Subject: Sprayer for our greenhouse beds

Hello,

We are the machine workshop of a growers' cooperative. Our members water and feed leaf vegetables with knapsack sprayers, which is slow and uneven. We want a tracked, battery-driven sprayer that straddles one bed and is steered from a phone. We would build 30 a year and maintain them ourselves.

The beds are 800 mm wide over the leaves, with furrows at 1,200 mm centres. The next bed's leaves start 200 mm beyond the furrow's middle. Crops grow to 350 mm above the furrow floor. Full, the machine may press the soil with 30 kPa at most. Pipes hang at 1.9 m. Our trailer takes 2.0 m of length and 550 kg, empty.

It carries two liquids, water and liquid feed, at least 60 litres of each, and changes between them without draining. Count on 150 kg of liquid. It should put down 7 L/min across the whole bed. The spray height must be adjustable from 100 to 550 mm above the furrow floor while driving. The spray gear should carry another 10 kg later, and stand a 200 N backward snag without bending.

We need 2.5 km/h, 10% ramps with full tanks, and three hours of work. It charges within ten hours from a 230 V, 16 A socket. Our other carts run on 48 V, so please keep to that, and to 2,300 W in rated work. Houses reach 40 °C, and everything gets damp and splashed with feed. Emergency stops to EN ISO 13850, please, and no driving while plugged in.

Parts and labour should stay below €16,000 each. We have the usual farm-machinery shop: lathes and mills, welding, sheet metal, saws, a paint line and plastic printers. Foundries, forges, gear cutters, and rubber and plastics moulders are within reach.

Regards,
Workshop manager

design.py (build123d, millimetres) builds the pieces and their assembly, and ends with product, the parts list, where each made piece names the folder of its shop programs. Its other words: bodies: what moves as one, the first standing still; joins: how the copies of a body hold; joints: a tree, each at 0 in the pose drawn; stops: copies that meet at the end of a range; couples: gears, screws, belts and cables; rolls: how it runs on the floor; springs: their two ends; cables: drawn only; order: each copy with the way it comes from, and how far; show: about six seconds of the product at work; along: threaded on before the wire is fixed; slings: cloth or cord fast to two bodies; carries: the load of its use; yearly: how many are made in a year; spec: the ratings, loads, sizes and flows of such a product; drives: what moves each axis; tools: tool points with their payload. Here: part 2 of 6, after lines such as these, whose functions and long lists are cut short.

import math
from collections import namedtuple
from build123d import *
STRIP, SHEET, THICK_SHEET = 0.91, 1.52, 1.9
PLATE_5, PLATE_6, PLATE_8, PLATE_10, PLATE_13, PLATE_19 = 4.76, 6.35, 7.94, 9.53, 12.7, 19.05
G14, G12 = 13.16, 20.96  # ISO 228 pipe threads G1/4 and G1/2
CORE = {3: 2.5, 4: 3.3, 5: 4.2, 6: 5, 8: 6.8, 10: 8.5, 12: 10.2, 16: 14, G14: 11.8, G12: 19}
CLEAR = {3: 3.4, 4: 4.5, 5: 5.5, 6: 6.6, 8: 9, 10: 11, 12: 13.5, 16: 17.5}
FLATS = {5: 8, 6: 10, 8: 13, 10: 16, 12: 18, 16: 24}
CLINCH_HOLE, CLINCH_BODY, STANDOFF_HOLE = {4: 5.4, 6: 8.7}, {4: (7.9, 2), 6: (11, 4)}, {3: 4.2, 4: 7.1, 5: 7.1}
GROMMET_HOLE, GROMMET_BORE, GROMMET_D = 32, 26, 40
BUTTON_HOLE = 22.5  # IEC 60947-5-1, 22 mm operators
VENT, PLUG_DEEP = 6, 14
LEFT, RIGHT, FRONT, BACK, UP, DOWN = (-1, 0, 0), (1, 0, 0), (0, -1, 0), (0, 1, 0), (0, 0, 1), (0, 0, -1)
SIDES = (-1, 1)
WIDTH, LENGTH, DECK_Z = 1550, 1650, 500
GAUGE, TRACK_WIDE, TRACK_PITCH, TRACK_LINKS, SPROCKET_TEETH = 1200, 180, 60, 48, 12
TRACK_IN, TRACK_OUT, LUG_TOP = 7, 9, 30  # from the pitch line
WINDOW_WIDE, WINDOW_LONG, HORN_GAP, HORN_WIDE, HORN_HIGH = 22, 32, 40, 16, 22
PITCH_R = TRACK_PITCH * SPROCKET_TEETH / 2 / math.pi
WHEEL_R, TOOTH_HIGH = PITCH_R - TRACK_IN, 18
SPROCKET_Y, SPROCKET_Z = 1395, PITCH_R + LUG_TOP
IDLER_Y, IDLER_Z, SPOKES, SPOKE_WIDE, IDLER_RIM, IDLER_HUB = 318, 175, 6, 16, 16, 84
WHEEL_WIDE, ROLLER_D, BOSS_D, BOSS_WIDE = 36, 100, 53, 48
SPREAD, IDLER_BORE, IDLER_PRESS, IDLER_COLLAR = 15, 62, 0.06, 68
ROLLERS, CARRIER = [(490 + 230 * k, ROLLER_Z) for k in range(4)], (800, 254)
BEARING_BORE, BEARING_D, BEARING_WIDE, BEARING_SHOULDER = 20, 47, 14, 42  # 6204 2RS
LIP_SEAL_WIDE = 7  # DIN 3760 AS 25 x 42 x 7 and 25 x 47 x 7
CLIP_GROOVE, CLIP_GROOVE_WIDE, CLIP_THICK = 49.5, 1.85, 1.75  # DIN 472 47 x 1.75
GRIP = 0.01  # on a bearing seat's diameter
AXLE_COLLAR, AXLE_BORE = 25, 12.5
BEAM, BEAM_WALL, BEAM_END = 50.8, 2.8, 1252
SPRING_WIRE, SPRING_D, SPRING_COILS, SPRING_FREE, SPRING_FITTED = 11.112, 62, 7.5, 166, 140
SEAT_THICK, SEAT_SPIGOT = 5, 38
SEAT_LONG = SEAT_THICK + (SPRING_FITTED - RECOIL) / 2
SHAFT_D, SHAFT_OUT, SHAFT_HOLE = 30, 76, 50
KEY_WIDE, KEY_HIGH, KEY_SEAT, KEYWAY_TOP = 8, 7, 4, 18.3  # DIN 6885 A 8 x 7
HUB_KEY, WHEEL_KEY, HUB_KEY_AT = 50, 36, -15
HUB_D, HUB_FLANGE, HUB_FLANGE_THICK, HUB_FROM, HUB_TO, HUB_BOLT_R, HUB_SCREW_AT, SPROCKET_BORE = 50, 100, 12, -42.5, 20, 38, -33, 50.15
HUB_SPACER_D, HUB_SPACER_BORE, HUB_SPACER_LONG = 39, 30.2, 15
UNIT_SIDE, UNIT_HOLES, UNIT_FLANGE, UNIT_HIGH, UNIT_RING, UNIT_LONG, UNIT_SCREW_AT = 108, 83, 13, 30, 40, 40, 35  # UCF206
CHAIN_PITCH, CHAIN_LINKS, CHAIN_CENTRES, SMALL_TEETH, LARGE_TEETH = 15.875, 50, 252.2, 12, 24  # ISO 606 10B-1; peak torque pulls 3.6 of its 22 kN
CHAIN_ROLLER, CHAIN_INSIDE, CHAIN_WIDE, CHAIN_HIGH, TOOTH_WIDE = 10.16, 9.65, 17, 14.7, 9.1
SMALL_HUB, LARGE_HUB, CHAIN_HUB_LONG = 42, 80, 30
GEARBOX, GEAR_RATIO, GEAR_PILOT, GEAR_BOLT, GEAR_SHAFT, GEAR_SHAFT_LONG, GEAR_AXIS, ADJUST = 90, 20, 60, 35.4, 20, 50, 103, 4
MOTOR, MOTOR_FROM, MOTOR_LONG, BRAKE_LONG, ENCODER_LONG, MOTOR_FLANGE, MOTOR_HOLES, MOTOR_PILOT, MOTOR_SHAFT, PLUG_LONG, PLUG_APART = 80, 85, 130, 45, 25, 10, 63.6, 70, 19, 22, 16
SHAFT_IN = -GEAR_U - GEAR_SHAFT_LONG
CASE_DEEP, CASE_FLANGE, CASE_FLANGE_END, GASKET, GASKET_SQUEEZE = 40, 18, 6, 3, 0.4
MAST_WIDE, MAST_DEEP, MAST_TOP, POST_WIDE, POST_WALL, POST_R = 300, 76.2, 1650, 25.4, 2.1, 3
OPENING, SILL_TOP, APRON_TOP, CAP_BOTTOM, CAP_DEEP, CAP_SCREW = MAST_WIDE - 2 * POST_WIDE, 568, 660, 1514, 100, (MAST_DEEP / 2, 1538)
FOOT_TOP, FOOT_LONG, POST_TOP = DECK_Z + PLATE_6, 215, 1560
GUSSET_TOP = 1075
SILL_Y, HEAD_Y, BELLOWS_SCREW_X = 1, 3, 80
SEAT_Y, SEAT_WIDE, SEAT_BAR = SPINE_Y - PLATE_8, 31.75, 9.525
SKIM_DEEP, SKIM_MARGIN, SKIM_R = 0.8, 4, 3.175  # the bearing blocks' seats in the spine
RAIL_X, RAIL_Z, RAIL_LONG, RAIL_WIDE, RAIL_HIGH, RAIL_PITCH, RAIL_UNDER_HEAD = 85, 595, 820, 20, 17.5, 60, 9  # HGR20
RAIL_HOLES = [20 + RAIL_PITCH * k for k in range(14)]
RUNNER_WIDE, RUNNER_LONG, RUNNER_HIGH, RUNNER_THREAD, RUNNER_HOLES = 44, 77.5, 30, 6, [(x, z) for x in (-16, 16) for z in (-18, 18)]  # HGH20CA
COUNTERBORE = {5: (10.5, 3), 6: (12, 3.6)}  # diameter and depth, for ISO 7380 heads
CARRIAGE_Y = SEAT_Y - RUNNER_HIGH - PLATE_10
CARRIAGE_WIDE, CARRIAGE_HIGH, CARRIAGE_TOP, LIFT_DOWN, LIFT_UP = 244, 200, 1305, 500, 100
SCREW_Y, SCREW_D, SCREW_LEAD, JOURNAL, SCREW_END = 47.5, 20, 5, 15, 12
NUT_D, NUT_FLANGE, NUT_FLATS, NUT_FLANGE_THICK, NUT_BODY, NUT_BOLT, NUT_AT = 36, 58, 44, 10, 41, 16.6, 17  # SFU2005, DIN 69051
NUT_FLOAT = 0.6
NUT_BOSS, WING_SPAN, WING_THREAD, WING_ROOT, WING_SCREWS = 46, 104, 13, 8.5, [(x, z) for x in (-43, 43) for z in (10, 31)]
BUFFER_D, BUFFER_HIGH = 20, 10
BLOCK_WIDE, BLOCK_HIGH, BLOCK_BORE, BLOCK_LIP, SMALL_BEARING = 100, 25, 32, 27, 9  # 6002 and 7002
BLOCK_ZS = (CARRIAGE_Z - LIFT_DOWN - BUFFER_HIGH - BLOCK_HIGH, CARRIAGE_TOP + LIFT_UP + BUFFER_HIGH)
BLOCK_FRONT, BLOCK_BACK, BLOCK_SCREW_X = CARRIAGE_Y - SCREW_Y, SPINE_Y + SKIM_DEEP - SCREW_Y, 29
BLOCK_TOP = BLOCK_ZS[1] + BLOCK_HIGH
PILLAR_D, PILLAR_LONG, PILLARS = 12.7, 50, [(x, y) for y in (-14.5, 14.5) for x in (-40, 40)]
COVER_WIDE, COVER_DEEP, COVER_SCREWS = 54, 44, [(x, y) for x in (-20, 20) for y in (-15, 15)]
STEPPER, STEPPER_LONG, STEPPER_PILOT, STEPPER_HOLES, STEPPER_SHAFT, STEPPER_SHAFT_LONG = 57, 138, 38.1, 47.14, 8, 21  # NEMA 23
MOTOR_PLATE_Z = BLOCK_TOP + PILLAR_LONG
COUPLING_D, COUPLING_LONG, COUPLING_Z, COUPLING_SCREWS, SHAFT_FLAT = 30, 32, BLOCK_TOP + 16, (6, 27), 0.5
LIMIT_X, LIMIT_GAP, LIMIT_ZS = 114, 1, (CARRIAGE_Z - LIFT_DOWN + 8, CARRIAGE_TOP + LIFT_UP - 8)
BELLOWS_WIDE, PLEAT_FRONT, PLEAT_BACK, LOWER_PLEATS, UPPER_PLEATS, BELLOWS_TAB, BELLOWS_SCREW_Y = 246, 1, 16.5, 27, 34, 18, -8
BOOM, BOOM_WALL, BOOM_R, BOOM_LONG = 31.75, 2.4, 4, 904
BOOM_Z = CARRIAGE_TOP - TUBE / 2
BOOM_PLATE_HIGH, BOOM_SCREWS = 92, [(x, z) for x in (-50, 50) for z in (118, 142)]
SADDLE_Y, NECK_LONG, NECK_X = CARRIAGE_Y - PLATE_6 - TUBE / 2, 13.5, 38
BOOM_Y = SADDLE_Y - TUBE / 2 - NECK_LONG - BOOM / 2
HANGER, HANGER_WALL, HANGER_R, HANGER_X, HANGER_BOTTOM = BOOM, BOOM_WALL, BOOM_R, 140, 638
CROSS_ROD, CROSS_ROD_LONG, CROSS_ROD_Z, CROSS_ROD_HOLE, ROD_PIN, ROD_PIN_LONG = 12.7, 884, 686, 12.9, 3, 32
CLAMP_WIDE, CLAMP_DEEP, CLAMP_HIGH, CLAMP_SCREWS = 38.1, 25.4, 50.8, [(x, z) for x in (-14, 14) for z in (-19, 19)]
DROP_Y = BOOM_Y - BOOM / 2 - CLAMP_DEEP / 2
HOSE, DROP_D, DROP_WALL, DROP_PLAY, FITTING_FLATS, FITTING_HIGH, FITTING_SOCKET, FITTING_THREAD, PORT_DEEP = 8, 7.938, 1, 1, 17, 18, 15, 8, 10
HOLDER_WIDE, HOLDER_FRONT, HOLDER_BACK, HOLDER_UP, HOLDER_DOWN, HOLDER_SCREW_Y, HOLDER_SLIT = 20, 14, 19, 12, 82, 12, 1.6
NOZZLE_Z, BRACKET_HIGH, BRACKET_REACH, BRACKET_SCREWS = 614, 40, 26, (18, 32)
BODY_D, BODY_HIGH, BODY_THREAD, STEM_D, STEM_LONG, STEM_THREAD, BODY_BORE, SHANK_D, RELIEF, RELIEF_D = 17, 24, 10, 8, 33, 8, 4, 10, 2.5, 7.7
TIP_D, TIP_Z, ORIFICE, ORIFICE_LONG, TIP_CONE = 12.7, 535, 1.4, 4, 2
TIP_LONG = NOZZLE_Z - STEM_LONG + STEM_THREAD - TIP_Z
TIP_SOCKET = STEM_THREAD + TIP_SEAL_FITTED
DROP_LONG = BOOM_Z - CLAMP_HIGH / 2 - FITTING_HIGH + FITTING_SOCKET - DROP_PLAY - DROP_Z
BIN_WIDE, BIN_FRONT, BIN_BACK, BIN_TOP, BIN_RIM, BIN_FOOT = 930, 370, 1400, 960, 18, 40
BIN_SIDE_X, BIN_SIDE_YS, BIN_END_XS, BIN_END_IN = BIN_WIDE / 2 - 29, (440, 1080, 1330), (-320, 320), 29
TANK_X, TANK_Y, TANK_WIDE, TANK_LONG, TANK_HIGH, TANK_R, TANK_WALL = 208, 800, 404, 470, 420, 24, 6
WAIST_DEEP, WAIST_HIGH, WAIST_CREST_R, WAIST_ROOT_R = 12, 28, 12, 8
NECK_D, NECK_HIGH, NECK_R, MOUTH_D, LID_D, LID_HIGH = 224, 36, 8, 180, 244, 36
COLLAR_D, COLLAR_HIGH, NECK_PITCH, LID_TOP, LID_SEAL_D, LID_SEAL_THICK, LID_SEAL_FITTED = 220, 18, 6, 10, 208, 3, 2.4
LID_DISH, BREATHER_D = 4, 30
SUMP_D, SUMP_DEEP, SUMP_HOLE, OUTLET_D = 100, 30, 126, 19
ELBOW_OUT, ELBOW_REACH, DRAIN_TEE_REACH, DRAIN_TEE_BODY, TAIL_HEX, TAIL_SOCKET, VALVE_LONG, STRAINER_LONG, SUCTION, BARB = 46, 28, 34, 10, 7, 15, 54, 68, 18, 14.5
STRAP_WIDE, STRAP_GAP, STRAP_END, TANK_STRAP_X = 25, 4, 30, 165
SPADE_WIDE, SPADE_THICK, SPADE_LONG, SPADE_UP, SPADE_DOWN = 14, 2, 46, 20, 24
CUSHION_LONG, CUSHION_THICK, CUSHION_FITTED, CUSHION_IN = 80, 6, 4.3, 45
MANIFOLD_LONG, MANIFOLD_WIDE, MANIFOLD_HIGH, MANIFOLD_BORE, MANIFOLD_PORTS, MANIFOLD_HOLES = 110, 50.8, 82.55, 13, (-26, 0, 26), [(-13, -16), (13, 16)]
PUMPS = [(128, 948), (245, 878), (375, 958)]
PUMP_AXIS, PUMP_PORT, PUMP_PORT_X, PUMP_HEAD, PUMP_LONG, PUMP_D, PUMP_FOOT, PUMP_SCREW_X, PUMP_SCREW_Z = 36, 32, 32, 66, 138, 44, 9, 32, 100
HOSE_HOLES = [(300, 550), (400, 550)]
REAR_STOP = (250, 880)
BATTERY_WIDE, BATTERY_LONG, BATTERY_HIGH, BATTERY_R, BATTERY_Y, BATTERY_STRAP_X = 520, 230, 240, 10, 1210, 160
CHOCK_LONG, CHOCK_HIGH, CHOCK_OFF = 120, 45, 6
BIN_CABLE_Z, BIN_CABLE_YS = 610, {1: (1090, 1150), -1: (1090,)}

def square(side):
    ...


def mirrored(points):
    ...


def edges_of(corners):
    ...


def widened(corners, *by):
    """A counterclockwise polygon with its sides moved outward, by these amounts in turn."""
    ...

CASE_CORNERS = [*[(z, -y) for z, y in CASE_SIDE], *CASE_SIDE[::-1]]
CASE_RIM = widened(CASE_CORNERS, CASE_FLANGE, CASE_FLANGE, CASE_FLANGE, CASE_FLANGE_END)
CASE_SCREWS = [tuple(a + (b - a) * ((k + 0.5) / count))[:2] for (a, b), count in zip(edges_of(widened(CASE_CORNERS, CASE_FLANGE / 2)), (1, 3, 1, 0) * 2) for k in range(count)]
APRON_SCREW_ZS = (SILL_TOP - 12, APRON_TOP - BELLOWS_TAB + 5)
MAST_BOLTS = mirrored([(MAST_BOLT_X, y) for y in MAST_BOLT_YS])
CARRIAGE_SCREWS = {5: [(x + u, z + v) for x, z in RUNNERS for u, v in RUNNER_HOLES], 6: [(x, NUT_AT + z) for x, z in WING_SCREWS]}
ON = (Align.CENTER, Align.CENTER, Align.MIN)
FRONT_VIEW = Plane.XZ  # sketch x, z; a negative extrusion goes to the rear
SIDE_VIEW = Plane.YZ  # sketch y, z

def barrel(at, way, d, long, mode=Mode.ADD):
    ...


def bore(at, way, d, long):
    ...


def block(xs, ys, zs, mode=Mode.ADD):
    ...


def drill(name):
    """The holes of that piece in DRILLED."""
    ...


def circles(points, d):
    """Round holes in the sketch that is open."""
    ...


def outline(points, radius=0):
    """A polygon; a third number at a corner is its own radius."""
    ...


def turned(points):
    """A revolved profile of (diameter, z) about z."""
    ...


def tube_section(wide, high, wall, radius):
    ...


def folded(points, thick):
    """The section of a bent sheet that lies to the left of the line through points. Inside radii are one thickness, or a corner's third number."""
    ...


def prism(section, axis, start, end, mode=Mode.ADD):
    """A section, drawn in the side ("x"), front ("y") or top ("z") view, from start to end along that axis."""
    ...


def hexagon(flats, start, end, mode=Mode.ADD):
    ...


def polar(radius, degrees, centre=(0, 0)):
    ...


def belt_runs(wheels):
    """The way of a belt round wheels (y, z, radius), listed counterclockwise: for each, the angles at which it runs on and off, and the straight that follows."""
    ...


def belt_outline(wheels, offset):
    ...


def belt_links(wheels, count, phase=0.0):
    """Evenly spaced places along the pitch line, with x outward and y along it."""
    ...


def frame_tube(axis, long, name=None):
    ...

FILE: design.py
def make_recoil_spring():
    with BuildPart() as spring:
        Cylinder(SPRING_D / 2, SPRING_FITTED, align=ON)
        bore((0, 0, 0), UP, SPRING_D - 2 * SPRING_WIRE, SPRING_FITTED)
    return spring.part


def make_spring_seat():
    """Its spigot guides the spring, and meets the other seat's before the coils do."""
    with BuildPart() as seat:
        turned([(CLEAR[16], 0), (SPRING_D, 0), (SPRING_D, SEAT_THICK), (SEAT_SPIGOT, SEAT_THICK), (SEAT_SPIGOT, SEAT_LONG - 1), (SEAT_SPIGOT - 2, SEAT_LONG), (CLEAR[16], SEAT_LONG)])
    return seat.part


# ================================================================ wheels and track
def wheel_bore(spread=0):
    """One bore takes two 6204 bearings between a shoulder and a circlip, and a lip seal at each end."""
    half, seat, stack = BOSS_WIDE / 2 + spread, BEARING_D - GRIP, BEARING_WIDE + spread
    groove = stack + CLIP_GROOVE_WIDE
    return [(seat + 1, half), (seat, half - 0.5), (seat, groove), (CLIP_GROOVE, groove), (CLIP_GROOVE, stack), (seat, stack), (seat, -stack), (BEARING_SHOULDER, -stack),
            (BEARING_SHOULDER, 0.5 - half), (BEARING_SHOULDER + 1, -half)]


def wheel_tread(d):
    half = WHEEL_WIDE / 2
    return [(d - 3, -half), (d, 1.5 - half), (d, half - 1.5), (d - 3, half)]


def make_roller():
    with BuildPart() as roller:
        turned([(BOSS_D, -BOSS_WIDE / 2), (BOSS_D, -WHEEL_WIDE / 2), *wheel_tread(ROLLER_D), (BOSS_D, WHEEL_WIDE / 2), (BOSS_D, BOSS_WIDE / 2), *wheel_bore()])
    return roller.part


def idler_windows():
    with BuildSketch() as windows:
        Circle(WHEEL_R - IDLER_RIM)
        Circle(IDLER_HUB / 2, mode=Mode.SUBTRACT)
        with PolarLocations(WHEEL_R / 2, SPOKES):
            Rectangle(WHEEL_R, SPOKE_WIDE, mode=Mode.SUBTRACT)
        fillet(windows.vertices(), 8)
    return windows.sketch


def make_idler():
    half = WHEEL_WIDE / 2
    with BuildPart() as idler:
        turned([(IDLER_BORE, 1 - half), (IDLER_BORE + 2, -half), *wheel_tread(2 * WHEEL_R), (IDLER_BORE + 2, half), (IDLER_BORE, half - 1)])
        prism(idler_windows(), "z", -WHEEL_WIDE, WHEEL_WIDE, Mode.SUBTRACT)
    return idler.part


def make_idler_hub():
    """Pressed into the idler as far as its collar."""
    half, wheel, seat = BOSS_WIDE / 2 + SPREAD, WHEEL_WIDE / 2, IDLER_BORE + IDLER_PRESS
    with BuildPart() as hub:
        turned([(IDLER_COLLAR, -half), (IDLER_COLLAR, -wheel), (seat, -wheel), (seat, wheel), (IDLER_BORE - 1, wheel + 2), (IDLER_BORE - 1, half), *wheel_bore(SPREAD)])
    return hub.part


def axle(spread):
    """A sleeve on the wheel's bolt; it ends short, so that the bolt clamps the inner rings. The seals run on its collar and on the spacer."""
    seat, half, shoulder = BEARING_BORE + GRIP, BEAM / 2 + spread, -BEARING_WIDE - spread
    end = half - 0.4
    with BuildPart() as part:
        turned([(AXLE_BORE, -half), (AXLE_COLLAR, -half), (AXLE_COLLAR, shoulder - 1), (AXLE_COLLAR - 0.8, shoulder), (seat, shoulder), (seat, end - 0.8), (seat - 1.6, end), (AXLE_BORE, end)])
    return part.part


def make_axle():
    return axle(0)


def make_idler_axle():
    return axle(SPREAD)


def make_idler_spacer():
    """Stands between the inner rings of the idler's bearings."""
    return make_ring(BEARING_BORE + 0.5, AXLE_COLLAR, 2 * SPREAD)


def make_idler_sleeve():
    """Stands between their outer rings."""
    return make_ring(BEARING_SHOULDER - 2, BEARING_D - 0.3, 2 * SPREAD)


def make_lip_seal(d):
    """Its open side, toward -z, is packed with grease; its garter spring is left out"""
    with BuildPart() as seal:
        turned([(d, 0), (d, -LIP_SEAL_WIDE), (d - 4, -LIP_SEAL_WIDE), (d - 4, -2), (AXLE_COLLAR + 4, -2), (AXLE_COLLAR + 4, -6), (AXLE_COLLAR, -6), (AXLE_COLLAR, -5),
                (AXLE_COLLAR + 2, -3), (AXLE_COLLAR, -1), (AXLE_COLLAR, 0)])
    return seal.part


def make_axle_spacer():
    inside = BEARING_BORE + 0.5
    with BuildPart() as spacer:
        turned([(inside, BEARING_WIDE), (AXLE_COLLAR, BEARING_WIDE), (AXLE_COLLAR, BEAM / 2 - 1), (AXLE_COLLAR - 0.8, BEAM / 2), (inside, BEAM / 2)])
    return spacer.part


def make_sprocket():
    """Its teeth reach through the track's windows and bear on the steel bars between them."""
    points = []
    for tooth in range(SPROCKET_TEETH):
        at = tooth * 360 / SPROCKET_TEETH
        points += [(*polar(WHEEL_R - 4, at - 7.5), 3), (*polar(WHEEL_R + TOOTH_HIGH, at - 3), 3), (*polar(WHEEL_R + TOOTH_HIGH, at + 3), 3), (*polar(WHEEL_R - 4, at + 7.5), 3)]
    with BuildPart() as sprocket:
        with BuildSketch() as wheel:
            add(outline(points))
            Circle(WHEEL_R)
            fillet([corner for corner in wheel.vertices() if abs(Vector(corner).length - WHEEL_R) < 0.01 and abs(corner.Y) > 0.01], 2)
            circles([(0, 0)], SPROCKET_BORE)
        extrude(amount=PLATE_19 / 2, both=True)
        drill("Sprocket")
    return sprocket.part


def make_sprocket_hub():
    face, inside = -PLATE_19 / 2, SHAFT_D + 0.02
    with BuildPart() as hub:
        turned([(inside, HUB_FROM), (HUB_D, HUB_FROM), (HUB_D, face - HUB_FLANGE_THICK), (HUB_FLANGE, face - HUB_FLANGE_THICK), (HUB_FLANGE, face), (HUB_D, face),
                (HUB_D, HUB_TO - 1), (HUB_D - 2, HUB_TO), (inside + 2, HUB_TO), (inside, HUB_TO - 1)])
        block((0, KEYWAY_TOP), (-KEY_WIDE / 2, KEY_WIDE / 2), (HUB_FROM, HUB_TO), Mode.SUBTRACT)
        drill("Sprocket hub")
    return hub.part


def make_hub_spacer():
    """One on each side of the hub: they pass the track's side force to the bearings' inner rings."""
    return make_ring(HUB_SPACER_BORE, HUB_SPACER_D, HUB_SPACER_LONG)


SHAFT_KEYS = [(HUB_KEY_AT, HUB_KEY), (SHAFT_IN + 2 + WHEEL_KEY / 2, WHEEL_KEY)]


def make_sprocket_shaft():
    with BuildPart() as shaft:
        turned([(0, SHAFT_IN), (SHAFT_D - 2, SHAFT_IN), (SHAFT_D, SHAFT_IN + 1), (SHAFT_D, SHAFT_OUT - 1), (SHAFT_D - 2, SHAFT_OUT), (0, SHAFT_OUT)])
        with BuildSketch(SIDE_VIEW.offset(SHAFT_D / 2 - KEY_SEAT)):
            for z, long in SHAFT_KEYS:
                with Locations((0, z)):
                    SlotOverall(long, KEY_WIDE, rotation=90)
        extrude(amount=KEY_SEAT, mode=Mode.SUBTRACT)
    return shaft.part


def make_key(long):
    with BuildPart() as key:
        with BuildSketch(SIDE_VIEW.offset(SHAFT_D / 2 - KEY_SEAT)):
            SlotOverall(long, KEY_WIDE, rotation=90)
        extrude(amount=KEY_HIGH)
    return key.part


TRACK_WHEELS = [(SPROCKET_Y, SPROCKET_Z, PITCH_R), (*CARRIER, ROLLER_D / 2 + TRACK_IN), (IDLER_Y, IDLER_Z, PITCH_R), (*ROLLERS[0], ROLLER_D / 2 + TRACK_IN)]


def make_rubber_track():
    """Staggered lugs outside, two rows of guide horns inside, and a window for a tooth between each two steel bars."""
    lug = outline([(TRACK_OUT - 5, -18), (LUG_TOP, -11), (LUG_TOP, 11), (TRACK_OUT - 5, 18)])
    horn = outline([(2 - TRACK_IN, -14), (2 - TRACK_IN, 14), (-TRACK_IN - HORN_HIGH, 6), (-TRACK_IN - HORN_HIGH, -6)])
    at_windows, at_bars = (belt_links(TRACK_WHEELS, TRACK_LINKS, phase) for phase in (0, 0.5))
    with BuildPart() as track:
        prism(belt_outline(TRACK_WHEELS, TRACK_OUT) - belt_outline(TRACK_WHEELS, -TRACK_IN), "x", -TRACK_WIDE / 2, TRACK_WIDE / 2)
        with BuildSketch(SIDE_VIEW):
            with Locations(*at_windows):
                Rectangle(4 * TRACK_OUT, WINDOW_LONG)
        extrude(amount=WINDOW_WIDE / 2, both=True, mode=Mode.SUBTRACT)
        for side, links in zip(SIDES, (at_windows, at_bars)):
            prism(Sketch([place * lug.face() for place in links]), "x", *sorted((side * (WINDOW_WIDE / 2 + 1), side * TRACK_WIDE / 2)))
            prism(Sketch([place * horn.face() for place in at_bars]), "x", *sorted((side * HORN_GAP / 2, side * (HORN_GAP / 2 + HORN_WIDE))))
    return track.part


# ================================================================ track drive
def make_flange_housing():
    with BuildPart() as housing:
        with BuildSketch():
            RectangleRounded(UNIT_SIDE, UNIT_SIDE, 12)
            circles(square(UNIT_HOLES), 12)
        extrude(amount=UNIT_FLANGE)
        with Locations((0, 0, UNIT_FLANGE)):
            Cone(42, 38, UNIT_HIGH - UNIT_FLANGE, align=ON)
        bore((0, 0, 0), UP, UNIT_RING + 0.1, UNIT_HIGH)
        bore((0, 0, 12), UP, UNIT_RING + 10.1, 12)
    return housing.part


UNIT_SCREW_WAYS = [(*polar(1, a), 0) for a in (-60, 60)]


def make_flange_insert():
    with BuildPart() as ring:
        turned([(SHAFT_D, 2), (UNIT_RING, 2), (UNIT_RING, 12.05), (UNIT_RING + 10, 12.05), (UNIT_RING + 10, 23.95), (UNIT_RING, 23.95), (UNIT_RING, UNIT_LONG), (SHAFT_D, UNIT_LONG)])
        for way in UNIT_SCREW_WAYS:
            bore((0, 0, UNIT_SCREW_AT), way, 6, UNIT_RING / 2)
    return ring.part


def chain_radius(teeth):
    return CHAIN_PITCH * teeth / 2 / math.pi


def make_chain_wheel(teeth, shaft, hub, key, keyway):
    radius = chain_radius(teeth)
    with BuildPart() as wheel:
        with BuildSketch():
            Circle(radius + 3.5)
            with PolarLocations(radius, teeth):
                Circle(CHAIN_ROLLER / 2 + 0.1, mode=Mode.SUBTRACT)
                add(outline([(-1, -5), (5, -7.5), (5, 7.5), (-1, 5)]), mode=Mode.SUBTRACT)
        extrude(amount=TOOTH_WIDE)
        barrel((0, 0, TOOTH_WIDE), UP, hub, CHAIN_HUB_LONG - TOOTH_WIDE)
        bore((0, 0, 0), UP, shaft + 0.02, CHAIN_HUB_LONG)
        block((0, keyway), (-key / 2, key / 2), (0, CHAIN_HUB_LONG), Mode.SUBTRACT)
        bore((0, 0, 20), RIGHT, 6, hub / 2)
    return wheel.part


def make_chain():
    """Link plates on both sides of the teeth, and rollers between them."""
    wheels = [(0, 0, chain_radius(LARGE_TEETH)), (0, CHAIN_CENTRES, chain_radius(SMALL_TEETH))]
    seated = (-90 - belt_runs(wheels)[0][1]) * LARGE_TEETH / 360 % 1
    pins = belt_links(wheels, CHAIN_LINKS, seated)
    with BuildPart() as chain:
        with BuildSketch(SIDE_VIEW.offset(CHAIN_INSIDE / 2)):
            add(belt_outline(wheels, 5.5) - belt_outline(wheels, -5.5))
            with Locations(*pins):
                Circle(CHAIN_HIGH / 2)
        extrude(amount=(CHAIN_WIDE - CHAIN_INSIDE) / 2)
        mirror(about=SIDE_VIEW)
        with BuildSketch(SIDE_VIEW):
            with Locations(*pins):
                Circle(CHAIN_ROLLER / 2)
        extrude(amount=CHAIN_INSIDE / 2, both=True)
    return chain.part


# The gearmotor stands on its output flange, with its shaft toward -z and its motor along -y.
def make_gearbox():
    half = GEARBOX / 2
    with BuildPart() as gearbox:
        with BuildSketch():
            RectangleRounded(GEARBOX, GEARBOX, 6)
        extrude(amount=14)
        barrel((0, 0, 0), DOWN, GEAR_PILOT, 3)
        barrel((0, 0, 14), UP, GEARBOX - 4, GEAR_AXIS - half - 14)
        prism(outline(square(GEARBOX)[:2] + square(GEARBOX)[:1:-1], 8), "z", GEAR_AXIS - half, GEAR_AXIS + half)
        barrel((0, -half, GEAR_AXIS), FRONT, MOTOR - 6, MOTOR_FROM - half - 12)
        block((-MOTOR / 2, MOTOR / 2), (-MOTOR_FROM, 12 - MOTOR_FROM), (GEAR_AXIS - MOTOR / 2, GEAR_AXIS + MOTOR / 2))
        bore((0, 0, -3), UP, GEAR_SHAFT + 0.1, GEAR_AXIS + 23)
        bore((0, 0, 5), UP, 50.1, 40)
        bore((0, 0, GEAR_AXIS), FRONT, MOTOR_SHAFT + 0.1, half)
        bore((0, 0.05 - half, GEAR_AXIS), FRONT, 34.1, 35.1)
        bore((0, -half, GEAR_AXIS), FRONT, 26, MOTOR_FROM)
        bore((0, -MOTOR_FROM, GEAR_AXIS), BACK, MOTOR_PILOT + 0.05, 4)
        for x, y in square(2 * GEAR_BOLT):
            bore((x, y, 0), UP, 8, 14)
        for x, z in square(MOTOR_HOLES):
            bore((x, -MOTOR_FROM, GEAR_AXIS + z), BACK, 6, 12)
    return gearbox.part


def make_gearbox_input():
    """The bevel pinion's shaft, with a keyed socket for the motor."""
    half = GEARBOX / 2
    with BuildPart() as shaft:
        barrel((0, -GEAR_SHAFT / 2 - 1, GEAR_AXIS), FRONT, MOTOR_SHAFT, half)
        barrel((0, -half, GEAR_AXIS), FRONT, 34, 35)
        bore((0, -half - 3, GEAR_AXIS), FRONT, MOTOR_SHAFT + 0.02, 35)
        block((0, 12.3), (-half - 35, -half - 3), (GEAR_AXIS - 3, GEAR_AXIS + 3), Mode.SUBTRACT)
    return shaft.part


def make_gearbox_shaft():
    with BuildPart() as shaft:
        barrel((0, 0, -GEAR_SHAFT_LONG), UP, GEAR_SHAFT, GEAR_SHAFT_LONG + GEAR_AXIS + 19)
        barrel((0, 0, 5.05), UP, 50, 39.9)
        block((0, GEAR_SHAFT / 2 + 2.5), (-3, 3), (3 - GEAR_SHAFT_LONG, CHAIN_HUB_LONG - GEAR_SHAFT_LONG))
    return shaft.part


MOTOR_END = -MOTOR_FROM - MOTOR_LONG - BRAKE_LONG - ENCODER_LONG


def make_track_motor():
    """Stator housing, brake and encoder cover, with the power and the feedback plug in its end."""
    half, corner = MOTOR / 2, 25
    section = outline([(a * u, GEAR_AXIS + a * v) for a in SIDES for u, v in ((half, corner - half), (half, half - corner), (half - corner, half), (corner - half, half))])
    with BuildPart() as motor:
        block((-half, half), (-MOTOR_FROM - MOTOR_FLANGE, -MOTOR_FROM), (GEAR_AXIS - half, GEAR_AXIS + half))
        prism(section, "y", -MOTOR_FROM - MOTOR_LONG, -MOTOR_FROM - MOTOR_FLANGE)
        barrel((0, -MOTOR_FROM - MOTOR_LONG, GEAR_AXIS), FRONT, MOTOR - 2, BRAKE_LONG)
        barrel((0, MOTOR_END, GEAR_AXIS), BACK, MOTOR - 10, ENCODER_LONG)
        barrel((0, -MOTOR_FROM, GEAR_AXIS), BACK, MOTOR_PILOT, 3)
        for x, z in square(MOTOR_HOLES):
            bore((x, -MOTOR_FROM, GEAR_AXIS + z), FRONT, CLEAR[6], MOTOR_FLANGE)
        for s in SIDES:
            barrel((0, MOTOR_END, GEAR_AXIS + s * PLUG_APART), FRONT, 20, PLUG_LONG)
        bore((0, 3 - MOTOR_FROM, GEAR_AXIS), FRONT, MOTOR_SHAFT + 0.1, MOTOR_LONG + BRAKE_LONG + 18)
        bore((0, -MOTOR_FROM - 25, GEAR_AXIS), FRONT, 41, 90)
    return motor.part


def make_motor_rotor():
    with BuildPart() as rotor:
        barrel((0, 35 - MOTOR_FROM, GEAR_AXIS), FRONT, MOTOR_SHAFT, MOTOR_LONG + BRAKE_LONG + 45)
        block((0, 12), (7 - MOTOR_FROM, 32 - MOTOR_FROM), (GEAR_AXIS - 3, GEAR_AXIS + 3))
        barrel((0, -MOTOR_FROM - 25.05, GEAR_AXIS), FRONT, 40, 89.9)
    return rotor.part


def tray_wall(half, reach, deep, axis):
    """The floor of a tray on z = 0 and its walls at +-half; reach: the tray's half size along the bends. The welds that shut its corners are left out"""
    prism(folded([(-half, deep), (-half, 0), (half, 0), (half, deep)], SHEET), axis, 2 * SHEET - reach, reach - 2 * SHEET)
    for s in SIDES:
        spans = [(s * half, s * (half - SHEET)), (SHEET + 0.2 - reach, reach - SHEET - 0.2)]
        block(*(spans if axis == "y" else spans[::-1]), (2 * SHEET + 0.5, deep))


def make_chain_case():
    """A tray with x up and the sprocket's axis at its origin. The welds that shut its corners are left out"""
    bend, relief = 2 * SHEET, 1
    floor = widened(CASE_CORNERS, -bend)
    corner = folded([(-bend, 0), (bend, 0), (bend, CASE_DEEP)], SHEET)
    wall = outline([(SHEET, bend + relief), (bend, bend + relief), (bend, CASE_DEEP), (SHEET, CASE_DEEP)])
    with BuildPart() as case:
        prism(outline(floor), "z", 0, SHEET)
        for a, b in edges_of(floor):
            across = Plane((a + b) / 2, x_dir=(b - a).cross(Vector(UP)), z_dir=a - b)
            extrude(across * corner, (a - b).length / 2 - relief, both=True)
            extrude(across * wall, (a - b).length / 2 + 0.4, both=True)
    return case.part


def case_ring(inset, thick):
    with BuildPart() as ring:
        with BuildSketch():
            add(outline(CASE_RIM, 8))
            add(outline(widened(CASE_CORNERS, -inset)), mode=Mode.SUBTRACT)
            circles(CASE_SCREWS, CLEAR[6])
        extrude(amount=thick)
    return ring.part


def make_case_flange():
    """Welded round the tray's rim; ten screws at 3 kN press the gasket with 1.8 MPa."""
    return case_ring(0, PLATE_5)


def make_case_gasket():
    return case_ring(SHEET, GASKET)


# ================================================================ mast
def make_mast_foot():
    with BuildPart() as foot:
        with BuildSketch():
            add(outline([(-MAST_WIDE / 2, 0), (MAST_WIDE / 2, 0), (MAST_WIDE / 2, FOOT_LONG), (-MAST_WIDE / 2, FOOT_LONG)], POST_R))
            circles(MAST_BOLTS, CLEAR[10])
        extrude(amount=PLATE_6)
    return foot.part


def make_post():
    with BuildPart() as post:
        prism(tube_section(POST_WIDE, MAST_DEEP, POST_WALL, POST_R), "z", 0, POST_TOP - FOOT_TOP)
        drill("Post")
    return post.part


def make_spine():
    """The mast's back wall, notched for the lift motor at the top and for a drain at the foot."""
    half, notch = OPENING / 2, BLOCK_WIDE / 2 + 2
    with BuildPart() as spine:
        with BuildSketch(FRONT_VIEW):
            add(outline([(-half, FOOT_TOP), (half, FOOT_TOP), (half, POST_TOP), (notch, POST_TOP), (notch, MOTOR_PLATE_Z - 4, 3), (-notch, MOTOR_PLATE_Z - 4, 3), (-notch, POST_TOP), (-half, POST_TOP)]))
            circles([(0, FOOT_TOP)], 20)
            circles(mirrored([(BLOCK_SCREW_X, z + BLOCK_HIGH / 2) for z in BLOCK_ZS]), CLEAR[6])
            circles(mirrored([(RAIL_X, RAIL_Z + z) for z in RAIL_HOLES]), VENT)
        extrude(amount=-PLATE_5)
        with BuildSketch(FRONT_VIEW):
            with Locations(*[(0, z + BLOCK_HIGH / 2) for z in BLOCK_ZS]):
                RectangleRounded(BLOCK_WIDE + 2 * SKIM_MARGIN, BLOCK_HIGH + 2 * SKIM_MARGIN, SKIM_R)
        extrude(amount=-SKIM_DEEP, mode=Mode.SUBTRACT)
        drill("Spine")
    return spine.part


def make_rail_seat():
    """Both seats, their datum shoulders and the seats of the screw's bearing blocks are milled in one set-up, after the mast is welded."""
    with BuildPart() as seat:
        block((-SEAT_WIDE / 2, SEAT_WIDE / 2), (PLATE_8 - SEAT_BAR, PLATE_8), (0, RAIL_LONG))
        block((-SEAT_WIDE / 2, RAIL_WIDE / 2), (PLATE_8 - SEAT_BAR, 0), (0, RAIL_LONG), Mode.SUBTRACT)
        drill("Rail seat")
    return seat.part


def make_gusset():
    long, high = FOOT_LONG - MAST_DEEP - 4, GUSSET_TOP - FOOT_TOP
    with BuildPart() as gusset:
        prism(outline([(0, 0), (long, 0), (long, 24), (8, high), (0, high)]), "x", -PLATE_5 / 2, PLATE_5 / 2)
    return gusset.part


def make_sill():
    with BuildPart() as sill:
        block((-OPENING / 2, OPENING / 2), (0, PLATE_5), (FOOT_TOP, SILL_TOP))
        drill("Sill")
    return sill.part


def make_head_strip():
    with BuildPart() as strip:
        block((-OPENING / 2, OPENING / 2), (0, PLATE_5), (0, POST_TOP - CAP_BOTTOM))
        drill("Head strip")
    return strip.part


def make_apron():
    """The flat black panel above the sill; the lower bellows stands on its flange."""
    with BuildPart() as apron:
        prism(folded([(16, APRON_TOP), (0, APRON_TOP), (0, SILL_TOP - 22)], THICK_SHEET), "x", -BELLOWS_WIDE / 2, BELLOWS_WIDE / 2)
        for x, z in mirrored([(BELLOWS_SCREW_X, z) for z in APRON_SCREW_ZS]):
            bore((x, 0, z), BACK, CLINCH_HOLE[4], THICK_SHEET)
    return apron.part


CAP_PLAY = 0.7  # on either side of the posts, for the powder coat and the bends; the screws seat the cap on the rivet nuts' heads
CAP_HALF, CAP_FRONT, CAP_HIGH = MAST_WIDE / 2 + CAP_PLAY + SHEET, -SHEET - 1.5, MAST_TOP - SHEET - CAP_BOTTOM


def make_cap():
    with BuildPart() as cap:
        prism(folded([(-CAP_HALF, CAP_DEEP), (-CAP_HALF, CAP_FRONT), (CAP_HALF, CAP_FRONT), (CAP_HALF, CAP_DEEP)], SHEET), "z", 0, CAP_HIGH)
        prism(outline([(CAP_DEEP, CAP_HIGH), (CAP_DEEP - 2, CAP_HIGH), (CAP_DEEP, CAP_HIGH - 2)]), "x", -CAP_HALF, CAP_HALF, Mode.SUBTRACT)
        bore((-CAP_HALF, CAP_SCREW[0], CAP_SCREW[1] - CAP_BOTTOM), RIGHT, CLEAR[5], 2 * CAP_HALF)
    return cap.part


def make_cap_top():
    with BuildPart() as top:
        prism(folded([(CAP_DEEP + SHEET, 0), (CAP_DEEP + SHEET, CAP_HIGH + SHEET), (CAP_FRONT, CAP_HIGH + SHEET)], SHEET), "x", -CAP_HALF, CAP_HALF)
    return top.part


def make_bellows(long, pleats, tab_y):
    """Pleats between two end plates: a tab for the mast at z = 0, and a flange for the saddle at the far end."""
    end = SHEET
    crests = [(PLEAT_FRONT if k % 2 else PLEAT_BACK - 2, end + (long - 2 * end) * k / (2 * pleats)) for k in range(2 * pleats + 1)]
    with BuildPart() as bellows:
        prism(outline([*crests, *[(y + 2, z) for y, z in crests[::-1]]]), "x", -BELLOWS_WIDE / 2, BELLOWS_WIDE / 2)
        for ys, zs in (((PLEAT_FRONT, PLEAT_BACK), (0, end)), ((tab_y - end, tab_y), (-BELLOWS_TAB, 0)), ((BELLOWS_SCREW_Y - 7, PLEAT_BACK), (long - end, long))):
            block((-BELLOWS_WIDE / 2, BELLOWS_WIDE / 2), ys, zs)
        for s in SIDES:
            bore((s * BELLOWS_SCREW_X, tab_y, 5 - BELLOWS_TAB), FRONT, CLEAR[4], end)
            bore((s * BELLOWS_SCREW_X, BELLOWS_SCREW_Y, long), DOWN, CLEAR[3], end)
    return bellows.part


# ================================================================ lift drive
def make_rail():
    half = RAIL_WIDE / 2
    flank = [(half, 0), (half, -6), (half - 2, -8), (half - 2, -11), (half, -13), (half, -RAIL_HIGH)]
    with BuildPart() as rail:
        prism(outline([*flank, *[(-x, y) for x, y in flank[::-1]]]), "z", 0, RAIL_LONG)
        for z in RAIL_HOLES:
            bore((0, 0, z), FRONT, 6, RAIL_HIGH)
            bore((0, -RAIL_UNDER_HEAD, z), FRONT, 9.5, RAIL_HIGH)
    return rail.part


def make_runner():
    half = RAIL_WIDE / 2 + 0.03
    flank = [(half, 0), (half, -6.1), (half - 2, -8.1), (half - 2, -10.9), (half, -12.9), (half, -RAIL_HIGH - 0.03)]
    with BuildPart() as runner:
        block((-RUNNER_WIDE / 2, RUNNER_WIDE / 2), (-RUNNER_HIGH, -4.6), (-25, 25))
        block((1 - RUNNER_WIDE / 2, RUNNER_WIDE / 2 - 1), (1 - RUNNER_HIGH, -4.6), (-RUNNER_LONG / 2, RUNNER_LONG / 2))
        prism(outline([*flank, *[(-x, y) for x, y in flank[::-1]]]), "z", -RUNNER_LONG, RUNNER_LONG, Mode.SUBTRACT)
        for x, z in RUNNER_HOLES:
            bore((x, -RUNNER_HIGH, z), BACK, 5, RUNNER_THREAD)
    return runner.part


def make_carriage():
    """Runners and nut bracket find their places in its clearance holes before their screws are tightened."""
    half, notch, deep = CARRIAGE_WIDE / 2, NUT_BOSS / 2 + WING_ROOT + 0.5, NUT_AT + NUT_BODY + 2
    with BuildPart() as carriage:
        prism(outline([(-half, 0), (-notch, 0), (-notch, deep), (notch, deep), (notch, 0), (half, 0), (half, CARRIAGE_HIGH), (-half, CARRIAGE_HIGH)], 2), "y", 0, PLATE_10)
        drill("Carriage")
        for screw, points in CARRIAGE_SCREWS.items():
            for x, z in points:
                bore((x, 0, z), BACK, *COUNTERBORE[screw])
    return carriage.part


def make_nut_bracket():
    """Its wings lie against the back of the carriage, and its boss reaches into the carriage's notch. The nut centres itself on the screw before its flange is tightened."""
    wing = BLOCK_FRONT + PLATE_10
    flank = [(NUT_BOSS / 2, BLOCK_FRONT, 1), (NUT_BOSS / 2, wing, WING_ROOT), (WING_SPAN / 2, wing, 1), (WING_SPAN / 2, NUT_FLATS / 2, 2)]
    with BuildPart() as bracket:
        prism(outline([*flank, *[(-x, *rest) for x, *rest in flank[::-1]]]), "z", 0, NUT_BODY)
        bore((0, 0, 0), UP, NUT_D + NUT_FLOAT, NUT_BODY)
        drill("Nut bracket")
    return bracket.part


SCREW_FOOT, SCREW_HEAD = BLOCK_ZS[0] + BLOCK_HIGH, BLOCK_TOP - 2 * SMALL_BEARING
SCREW_TOP = COUPLING_Z + 14


def make_ball_screw():
    """With its ends machined; the ball track is left plain"""
    foot, shoulder, thread = SCREW_FOOT - 2 * SMALL_BEARING - 2, SCREW_FOOT + 2, BLOCK_TOP + 13  # it hangs from its head and floats at its foot
    with BuildPart() as screw:
        turned([(0, foot), (JOURNAL - 1, foot), (JOURNAL, foot + 0.5), (JOURNAL, shoulder), (SCREW_D, shoulder), (SCREW_D, SCREW_HEAD), (JOURNAL, SCREW_HEAD), (JOURNAL, thread),
                (SCREW_END, thread), (SCREW_END, SCREW_TOP), (0, SCREW_TOP)])
        block((-SCREW_END, SCREW_END), (-SCREW_END, SHAFT_FLAT - SCREW_END / 2), (COUPLING_Z, SCREW_TOP), Mode.SUBTRACT)
    return screw.part


def make_ball_nut():
    with BuildPart() as nut:
        with BuildSketch():
            Circle(NUT_FLANGE / 2)
            Rectangle(NUT_FLANGE, NUT_FLATS, mode=Mode.INTERSECT)
            circles(square(2 * NUT_BOLT), CLEAR[6])
        extrude(amount=-NUT_FLANGE_THICK)
        barrel((0, 0, 0), UP, NUT_D, NUT_BODY)
        bore((0, 0, -NUT_FLANGE_THICK), UP, SCREW_D + 0.06, NUT_FLANGE_THICK + NUT_BODY)
    return nut.part

def make_bearing_block():
    with BuildPart() as part:
        block((-BLOCK_WIDE / 2, BLOCK_WIDE / 2), (BLOCK_FRONT, BLOCK_BACK), (0, BLOCK_HIGH))
        fillet(part.edges().filter_by(Axis.Z), 2)
        bore((0, 0, 0), UP, BLOCK_LIP, BLOCK_HIGH)
        bore((0, 0, BLOCK_HIGH), DOWN, BLOCK_BORE + GRIP, 2 * SMALL_BEARING)
        with Locations((0, 0, BLOCK_HIGH - 0.5)):
            Cone(BLOCK_BORE / 2, BLOCK_BORE / 2 + 0.5, 0.5, align=ON, mode=Mode.SUBTRACT)
        drill("Bearing block")
    return part.part


def make_bearing_cover():
    with BuildPart() as cover:
        with BuildSketch():
            RectangleRounded(COVER_WIDE, COVER_DEEP, 4)
            circles([(0, 0)], BLOCK_LIP)
            circles(COVER_SCREWS, CLEAR[4] + 0.3)
        extrude(amount=PLATE_5)
    return cover.part


def make_screw_nut():
    with BuildPart() as nut:
        turned([(JOURNAL, 0), (20, 0), (20, 1), (25, 1), (25, 12), (JOURNAL, 12)])
        with PolarLocations(12.5, 4):
            with Locations((0, 0, 6)):
                Box(4, 4, 6, align=ON, mode=Mode.SUBTRACT)
    return nut.part


def make_pillar():
    return make_ring(CLEAR[6], PILLAR_D, PILLAR_LONG)


def make_motor_plate():
    with BuildPart() as plate:
        with BuildSketch():
            RectangleRounded(BLOCK_WIDE, STEPPER, 4)
            circles([(0, 0)], STEPPER_PILOT + 0.05)
        extrude(amount=PLATE_10)
        drill("Motor plate")
    return plate.part


def make_coupling():
    with BuildPart() as coupling:
        turned([(SCREW_END + 0.02, 0), (COUPLING_D, 0), (COUPLING_D, 11), (COUPLING_D - 2, 11), (COUPLING_D - 2, 21), (COUPLING_D, 21), (COUPLING_D, COUPLING_LONG),
                (STEPPER_SHAFT + 0.02, COUPLING_LONG), (STEPPER_SHAFT + 0.02, 16), (SCREW_END + 0.02, 16)])
        for z in COUPLING_SCREWS:
            bore((0, 0, z), FRONT, 5, COUPLING_D / 2)
    return coupling.part


def make_lift_motor():
    """Stepper, brake and encoder in one case, with its plug at the back."""
    half, corner = STEPPER / 2, 11
    section = outline([(a * u, a * v) for a in SIDES for u, v in ((half, corner - half), (half, half - corner), (half - corner, half - corner), (half - corner, half), (corner - half, half), (corner - half, half - corner))])
    with BuildPart() as motor:
        with BuildSketch():
            RectangleRounded(STEPPER, STEPPER, 4)
            circles(square(STEPPER_HOLES), 5)
        extrude(amount=5)
        prism(section, "z", 5, 76)
        barrel((0, 0, 76), UP, STEPPER - 1, 40)
        barrel((0, 0, 116), UP, STEPPER - 5, STEPPER_LONG - 116)
        barrel((0, 0, 0), DOWN, STEPPER_PILOT, 1.6)
        block((-12, 12), (half, half + 20), (40, 70))
        bore((0, 0, -1.6), UP, STEPPER_SHAFT + 0.1, 126)
        bore((0, 0, 10), UP, 31, 56)
    return motor.part


def make_lift_motor_shaft():
    with BuildPart() as shaft:
        barrel((0, 0, -STEPPER_SHAFT_LONG), UP, STEPPER_SHAFT, STEPPER_SHAFT_LONG + 122)
        barrel((0, 0, 10.05), UP, 30, 55.9)
        block((-5, 5), (-5, SHAFT_FLAT - STEPPER_SHAFT / 2), (-STEPPER_SHAFT_LONG, -5), Mode.SUBTRACT)
    return shaft.part


def make_buffer():
    with BuildPart() as buffer:
        turned([(0, -9), (6, -9), (6, 0), (BUFFER_D, 0), (BUFFER_D, BUFFER_HIGH, 1), (0, BUFFER_HIGH)])
    return buffer.part


def make_limit_switch():
    """An M8 x 1 inductive switch, set in or out by its thread and lock nut; its face looks along -z."""
    reach = MAST_DEEP - CARRIAGE_Y - PLATE_10 - LIMIT_GAP
    with BuildPart() as switch:
        barrel((0, 0, -reach), UP, 8, reach + 14)
        hexagon(FLATS[8], 0, 4)
    return switch.part


# ================================================================ boom and drops
def boom_tube(axis, long, name=None):
    with BuildPart() as tube:
        prism(tube_section(BOOM, BOOM, BOOM_WALL, BOOM_R), axis, -long / 2, long / 2)
        if name:
            drill(name)
    return tube.part


def make_boom():
    return boom_tube("x", BOOM_LONG)


def make_neck():
    return boom_tube("y", NECK_LONG, "Neck")


def make_saddle():
    return frame_tube("x", CARRIAGE_WIDE, "Saddle")


def make_boom_plate():
    half, low = CARRIAGE_WIDE / 2 - 10, CARRIAGE_HIGH - BOOM_PLATE_HIGH - 4
    with BuildPart() as plate:
        prism(outline([(-half, CARRIAGE_HIGH), (-half, CARRIAGE_HIGH - 50), (-70, low), (70, low), (half, CARRIAGE_HIGH - 50), (half, CARRIAGE_HIGH)], 4), "y", 0, PLATE_6)
        drill("Boom plate")
    return plate.part


def make_hanger():
    with BuildPart() as hanger:
        prism(tube_section(HANGER, HANGER, HANGER_WALL, HANGER_R), "z", 0, BOOM_Z - BOOM / 2 - HANGER_BOTTOM)
        drill("Hanger")
    return hanger.part


def make_cross_rod():
    with BuildPart() as rod:
        barrel((-CROSS_ROD_LONG / 2, 0, 0), RIGHT, CROSS_ROD, CROSS_ROD_LONG)
        drill("Cross rod")
    return rod.part


def make_boom_block():
    """Clamps to the boom; the hose comes in at either side, and the drop hangs below."""
    with BuildPart() as part:
        Box(CLAMP_WIDE, CLAMP_DEEP, CLAMP_HIGH)
        drill("Boom block")
    return part.part


def make_back_plate():
    with BuildPart() as plate:
        with BuildSketch(FRONT_VIEW):
            RectangleRounded(CLAMP_WIDE, CLAMP_HIGH, 3)
        extrude(amount=-PLATE_8)
        drill("Back plate")
    return plate.part


def make_drop_tube():
    with BuildPart() as tube:
        Cylinder(DROP_D / 2, DROP_LONG, align=ON)
        bore((0, 0, 0), UP, DROP_D - 2 * DROP_WALL, DROP_LONG)
    return tube.part


HOLDER_SCREW_ZS = [NOZZLE_Z - SHEET + z - CROSS_ROD_Z for z in BRACKET_SCREWS]


def make_nozzle_holder():
    """A slit collar on the cross rod; a screw behind the rod draws it shut."""
    with BuildPart() as holder:
        with BuildSketch(SIDE_VIEW):
            add(outline([(-HOLDER_FRONT, HOLDER_UP), (-HOLDER_FRONT, -HOLDER_DOWN), (HOLDER_BACK, -HOLDER_DOWN), (HOLDER_BACK, HOLDER_UP)], 2))
            circles([(0, 0)], CROSS_ROD_HOLE)
            with Locations((HOLDER_BACK / 2, 0)):
                Rectangle(HOLDER_BACK, HOLDER_SLIT, mode=Mode.SUBTRACT)
        extrude(amount=HOLDER_WIDE / 2, both=True)
        bore((0, HOLDER_SCREW_Y, HOLDER_UP), DOWN, CLEAR[4], HOLDER_UP)
        bore((0, HOLDER_SCREW_Y, 0), DOWN, 3.4, 24)
        for z in HOLDER_SCREW_ZS:
            bore((0, -HOLDER_FRONT, z), BACK, 2.8, 14)
    return holder.part


def make_nozzle_bracket():
    """It and the drop tube bend at about 50 N on the tip, long before the boom or the mast."""
    with BuildPart() as bracket:
        prism(folded([(-BRACKET_REACH, 0), (0, 0), (0, BRACKET_HIGH)], SHEET), "x", -HOLDER_WIDE / 2, HOLDER_WIDE / 2)
        bore((0, DROP_Y - BOOM_Y + HOLDER_FRONT, 0), UP, 10.4, SHEET)
        for z in BRACKET_SCREWS:
            bore((0, 0, z), FRONT, 3.9, SHEET)
    return bracket.part


def make_nozzle_body():
    """G1/4 port above, an M10 shank for the bracket, and M8 on the stem for the tip."""
    port = BODY_HIGH - PORT_DEEP
    with BuildPart() as body:
        turned([(BODY_BORE, -STEM_LONG), (STEM_D - 1.6, -STEM_LONG), (STEM_D, 0.8 - STEM_LONG), (STEM_D, -BODY_THREAD - 1), (SHANK_D, -BODY_THREAD), (SHANK_D, -RELIEF),
                (RELIEF_D, -RELIEF), (RELIEF_D, 0), (BODY_D, 0), (BODY_D, BODY_HIGH),
                (G14, BODY_HIGH), (G14, port), (CORE[G14], port), (CORE[G14], port - 4), (BODY_BORE, port - 4)])
    return body.part


def make_nozzle_tip():
    """It tightens on a flat seal at the end of the stem. Its swirl core and its anti-drip valve are left out"""
    seat = TIP_LONG - TIP_SOCKET
    with BuildPart() as tip:
        turned([(ORIFICE, 0), (6, 0), (9, 5), (9, 15), (TIP_D, 17), (TIP_D, TIP_LONG), (STEM_D, TIP_LONG), (STEM_D, seat), (BODY_BORE, seat),
                (BODY_BORE, ORIFICE_LONG + TIP_CONE), (ORIFICE, ORIFICE_LONG)])
    return tip.part


def make_push_fitting():
    with BuildPart() as fitting:
        turned([(0, -FITTING_THREAD), (G14, -FITTING_THREAD), (G14, 0), (14, 0), (14, FITTING_HIGH - 3), (11, FITTING_HIGH - 3), (11, FITTING_HIGH - 1.5), (14, FITTING_HIGH - 1.5), (14, FITTING_HIGH), (0, FITTING_HIGH)])
        hexagon(FITTING_FLATS, 0, 6)
        bore((0, 0, -FITTING_THREAD), UP, 6, FITTING_THREAD + FITTING_HIGH)
        bore((0, 0, FITTING_HIGH), DOWN, HOSE, FITTING_SOCKET)
    return fitting.part


def make_compression_fitting():
    with BuildPart() as fitting:
        turned([(0, -FITTING_THREAD), (G14, -FITTING_THREAD), (G14, 0), (12, 0), (12, FITTING_HIGH), (0, FITTING_HIGH)])
        hexagon(FITTING_FLATS, 0, 6)
        hexagon(14, 8, FITTING_HIGH - 1)
        bore((0, 0, -FITTING_THREAD), UP, 6, FITTING_THREAD + FITTING_HIGH)
        bore((0, 0, FITTING_HIGH), DOWN, DROP_D, FITTING_SOCKET)
    return fitting.part


def make_port_plug():
    with BuildPart() as plug:
        turned([(0, -FITTING_THREAD), (G14, -FITTING_THREAD), (G14, 0), (18, 0), (18, 4), (16, 5), (0, 5)])
        hexagon(6, 0, 5, Mode.SUBTRACT)
    return plug.part


# ================================================================ bin, tanks and pumps
BIN_HIGH = BIN_TOP - DECK_Z


def bin_side(side):
    with BuildPart() as wall:
        points = [(-side * BIN_FOOT, 0), (0, 0), (0, BIN_HIGH), (-side * BIN_RIM, BIN_HIGH)]
        prism(folded(points[::side], SHEET), "y", BIN_FRONT, BIN_BACK)
        for y in BIN_SIDE_YS:
            bore((side * (BIN_SIDE_X - BIN_WIDE / 2), y, 0), UP, CLEAR[6] + 1, SHEET)
        for y in BIN_CABLE_YS[side]:
            bore((0, y, BIN_CABLE_Z - DECK_Z), (-side, 0, 0), GROMMET_HOLE, SHEET)
    return wall.part


def make_bin_left():
    return bin_side(-1)


def make_bin_right():
    return bin_side(1)


def bin_end(holes):
    """Its outer face is y = 0; rim and foot turn toward +y and stop short of the side walls'."""
    half, bend = BIN_WIDE / 2 - SHEET, 2 * SHEET
    with BuildPart() as wall:
        block((-half, half), (0, SHEET), (bend, BIN_HIGH - bend))
        prism(folded([(0, 2 * bend), (0, 0), (BIN_FOOT, 0)], SHEET), "x", BIN_FOOT - half, half - BIN_FOOT)
        prism(folded([(BIN_RIM, BIN_HIGH), (0, BIN_HIGH), (0, BIN_HIGH - 2 * bend)], SHEET), "x", BIN_RIM - half, half - BIN_RIM)
        for x in BIN_END_XS:
            bore((x, BIN_END_IN, 0), UP, CLEAR[6] + 1, SHEET)
        for x, z, d in holes:
            bore((x, 0, z - DECK_Z), BACK, d, SHEET)
    return wall.part


PUMP_SCREWS = [(x + s * PUMP_SCREW_X, z - PUMP_SCREW_Z) for x, z in PUMPS for s in SIDES]


def make_bin_front():
    return bin_end([*[(*at, CLINCH_HOLE[6]) for at in PUMP_SCREWS], *[(*at, GROMMET_HOLE) for at in HOSE_HOLES]])


def make_bin_rear():
    return bin_end([(-REAR_STOP[0], REAR_STOP[1], BUTTON_HOLE)])


def tank_form(inset):
    """The moulded form, or with inset the room inside its wall; a waist keeps the walls from bulging, and the floor drains into a sump that hangs through the deck."""
    root = WAIST_HIGH / 2 + inset * math.tan(math.radians(22.5))
    levels = [(TANK_HIGH / 2 + z, inset + deep) for z, deep in ((-root - WAIST_DEEP, 0), (-root, WAIST_DEEP), (root, WAIST_DEEP), (root + WAIST_DEEP, 0))]
    with BuildPart() as form:
        with Locations((0, 0, inset)):
            Box(TANK_WIDE - 2 * inset, TANK_LONG - 2 * inset, TANK_HIGH - 2 * inset, align=ON)
        fillet(form.edges(), TANK_R - inset)
        block((-TANK_WIDE, TANK_WIDE), (-TANK_LONG, TANK_LONG), (levels[0][0], levels[-1][0]), Mode.SUBTRACT)
        for z, inside in levels:
            with BuildSketch(Plane.XY.offset(z)):
                RectangleRounded(TANK_WIDE - 2 * inside, TANK_LONG - 2 * inside, TANK_R - inside)
        loft(ruled=True)
        for z, inside in levels:
            fillet(form.edges().filter_by_position(Axis.Z, z - 0.01, z + 0.01).filter_by(Plane.XY), WAIST_ROOT_R + inset if inside > inset else WAIST_CREST_R - inset)
        blend = NECK_R + inset
        for face, way, d, long in ((TANK_HIGH - inset, 1, COLLAR_D - 2 * inset, COLLAR_HIGH), (inset, -1, SUMP_D - 2 * inset, SUMP_DEEP)):
            turned([(0, face - way), (d + 3 * blend, face - way), (d + 3 * blend, face), (d, face, blend), (d, face + way * long, NECK_R - inset), (0, face + way * long)])
    return form.part


def tank(name):
    with BuildPart() as part:
        add(tank_form(0))
        add(tank_form(TANK_WALL), mode=Mode.SUBTRACT)
        bore((0, 0, TANK_HIGH + COLLAR_HIGH), DOWN, MOUTH_D, TANK_WALL)
        drill(name)
    return part.part


def make_tank_left():
    return tank("Tank left")


def make_tank_right():
    return tank("Tank right")


def make_filler_neck():
    """Welded onto the tank's collar, and threaded outside for the lid."""
    return make_ring(MOUTH_D, NECK_D, NECK_HIGH - COLLAR_HIGH)


def make_tank_lid():
    """A dished lid that screws onto the neck, whose rim is at z = 0."""
    low, under = LID_TOP - LID_HIGH, -LID_DISH - 4
    with BuildPart() as lid:
        turned([(NECK_D, low), (LID_D, low), (LID_D, LID_TOP, 5), (MOUTH_D - 8, LID_TOP, 4), (MOUTH_D - 20, -LID_DISH), (G14, -LID_DISH), (G14, -LID_DISH - FITTING_THREAD),
                (BREATHER_D, -LID_DISH - FITTING_THREAD), (BREATHER_D, under), (MOUTH_D - 12, under), (MOUTH_D - 4, LID_SEAL_FITTED), (NECK_D, LID_SEAL_FITTED)])
    return lid.part


def make_breather_valve():
    """Lets air in as the pumps draw and out as the sun warms the tank, but holds the slosh; the lid's tether swivels on it."""
    with BuildPart() as valve:
        turned([(0, -FITTING_THREAD), (G14, -FITTING_THREAD), (G14, 0), (BREATHER_D, 0), (BREATHER_D, LID_DISH + LID_TOP, 3), (0, LID_DISH + LID_TOP)])
        bore((0, 0, -FITTING_THREAD), UP, 6, FITTING_THREAD + LID_DISH)
    return valve.part


def make_chock():
    with BuildPart() as chock:
        prism(outline([(-CHOCK_LONG / 2, 0), (CHOCK_LONG / 2, 0), (CHOCK_LONG / 2 - 10, CHOCK_HIGH, 8), (10 - CHOCK_LONG / 2, CHOCK_HIGH, 8)]), "x", -PLATE_5 / 2, PLATE_5 / 2)
    return chock.part


def strap(long, high, radius):
    """A band over a body of that section, on two foam cushions. Lock nuts under the deck draw its spade bolts down until the foam is squeezed, with about 100 N each, and take up 10 either way."""
    half, high = long / 2 + STRAP_GAP, high + CUSHION_FITTED
    with BuildPart() as band:
        prism(folded([(-half, STRAP_END), (-half, high, radius), (half, high, radius), (half, STRAP_END)], STRIP), "x", -STRAP_WIDE / 2, STRAP_WIDE / 2)
    return band.part


def make_spade_bolt():
    with BuildPart() as bolt:
        turned([(0, -SPADE_DOWN), (5, -SPADE_DOWN), (6, 0.5 - SPADE_DOWN), (6, SPADE_UP + 4), (0, SPADE_UP + 4)])
        block((-SPADE_WIDE / 2, SPADE_WIDE / 2), (-SPADE_THICK / 2, SPADE_THICK / 2), (SPADE_UP, SPADE_UP + SPADE_LONG))
    return bolt.part


def make_tank_strap():
    return strap(TANK_LONG, TANK_HIGH, TANK_R)


def make_battery_strap():
    return strap(BATTERY_LONG, BATTERY_HIGH, BATTERY_R)


def make_strap_cushion():
    with BuildPart() as cushion:
        Box(STRAP_WIDE, CUSHION_LONG, CUSHION_THICK, align=ON)
    return cushion.part


def make_outlet_elbow():
    """Its flange lies under the sump at z = 0, and its G1/2 socket opens toward +x."""
    with BuildPart() as elbow:
        turned([(0, -TANK_WALL), (OUTLET_D, -TANK_WALL), (OUTLET_D, 0), (34, 0), (34, 4), (26, 4), (26, ELBOW_OUT + 14), (0, ELBOW_OUT + 14)])
        barrel((0, 0, ELBOW_OUT), RIGHT, 27, ELBOW_REACH)
        bore((0, 0, -TANK_WALL), UP, MANIFOLD_BORE, ELBOW_OUT + TANK_WALL + 8)
        bore((0, 0, ELBOW_OUT), RIGHT, MANIFOLD_BORE - 1, ELBOW_REACH)
        bore((ELBOW_REACH, 0, ELBOW_OUT), LEFT, G12, 13)
    return elbow.part
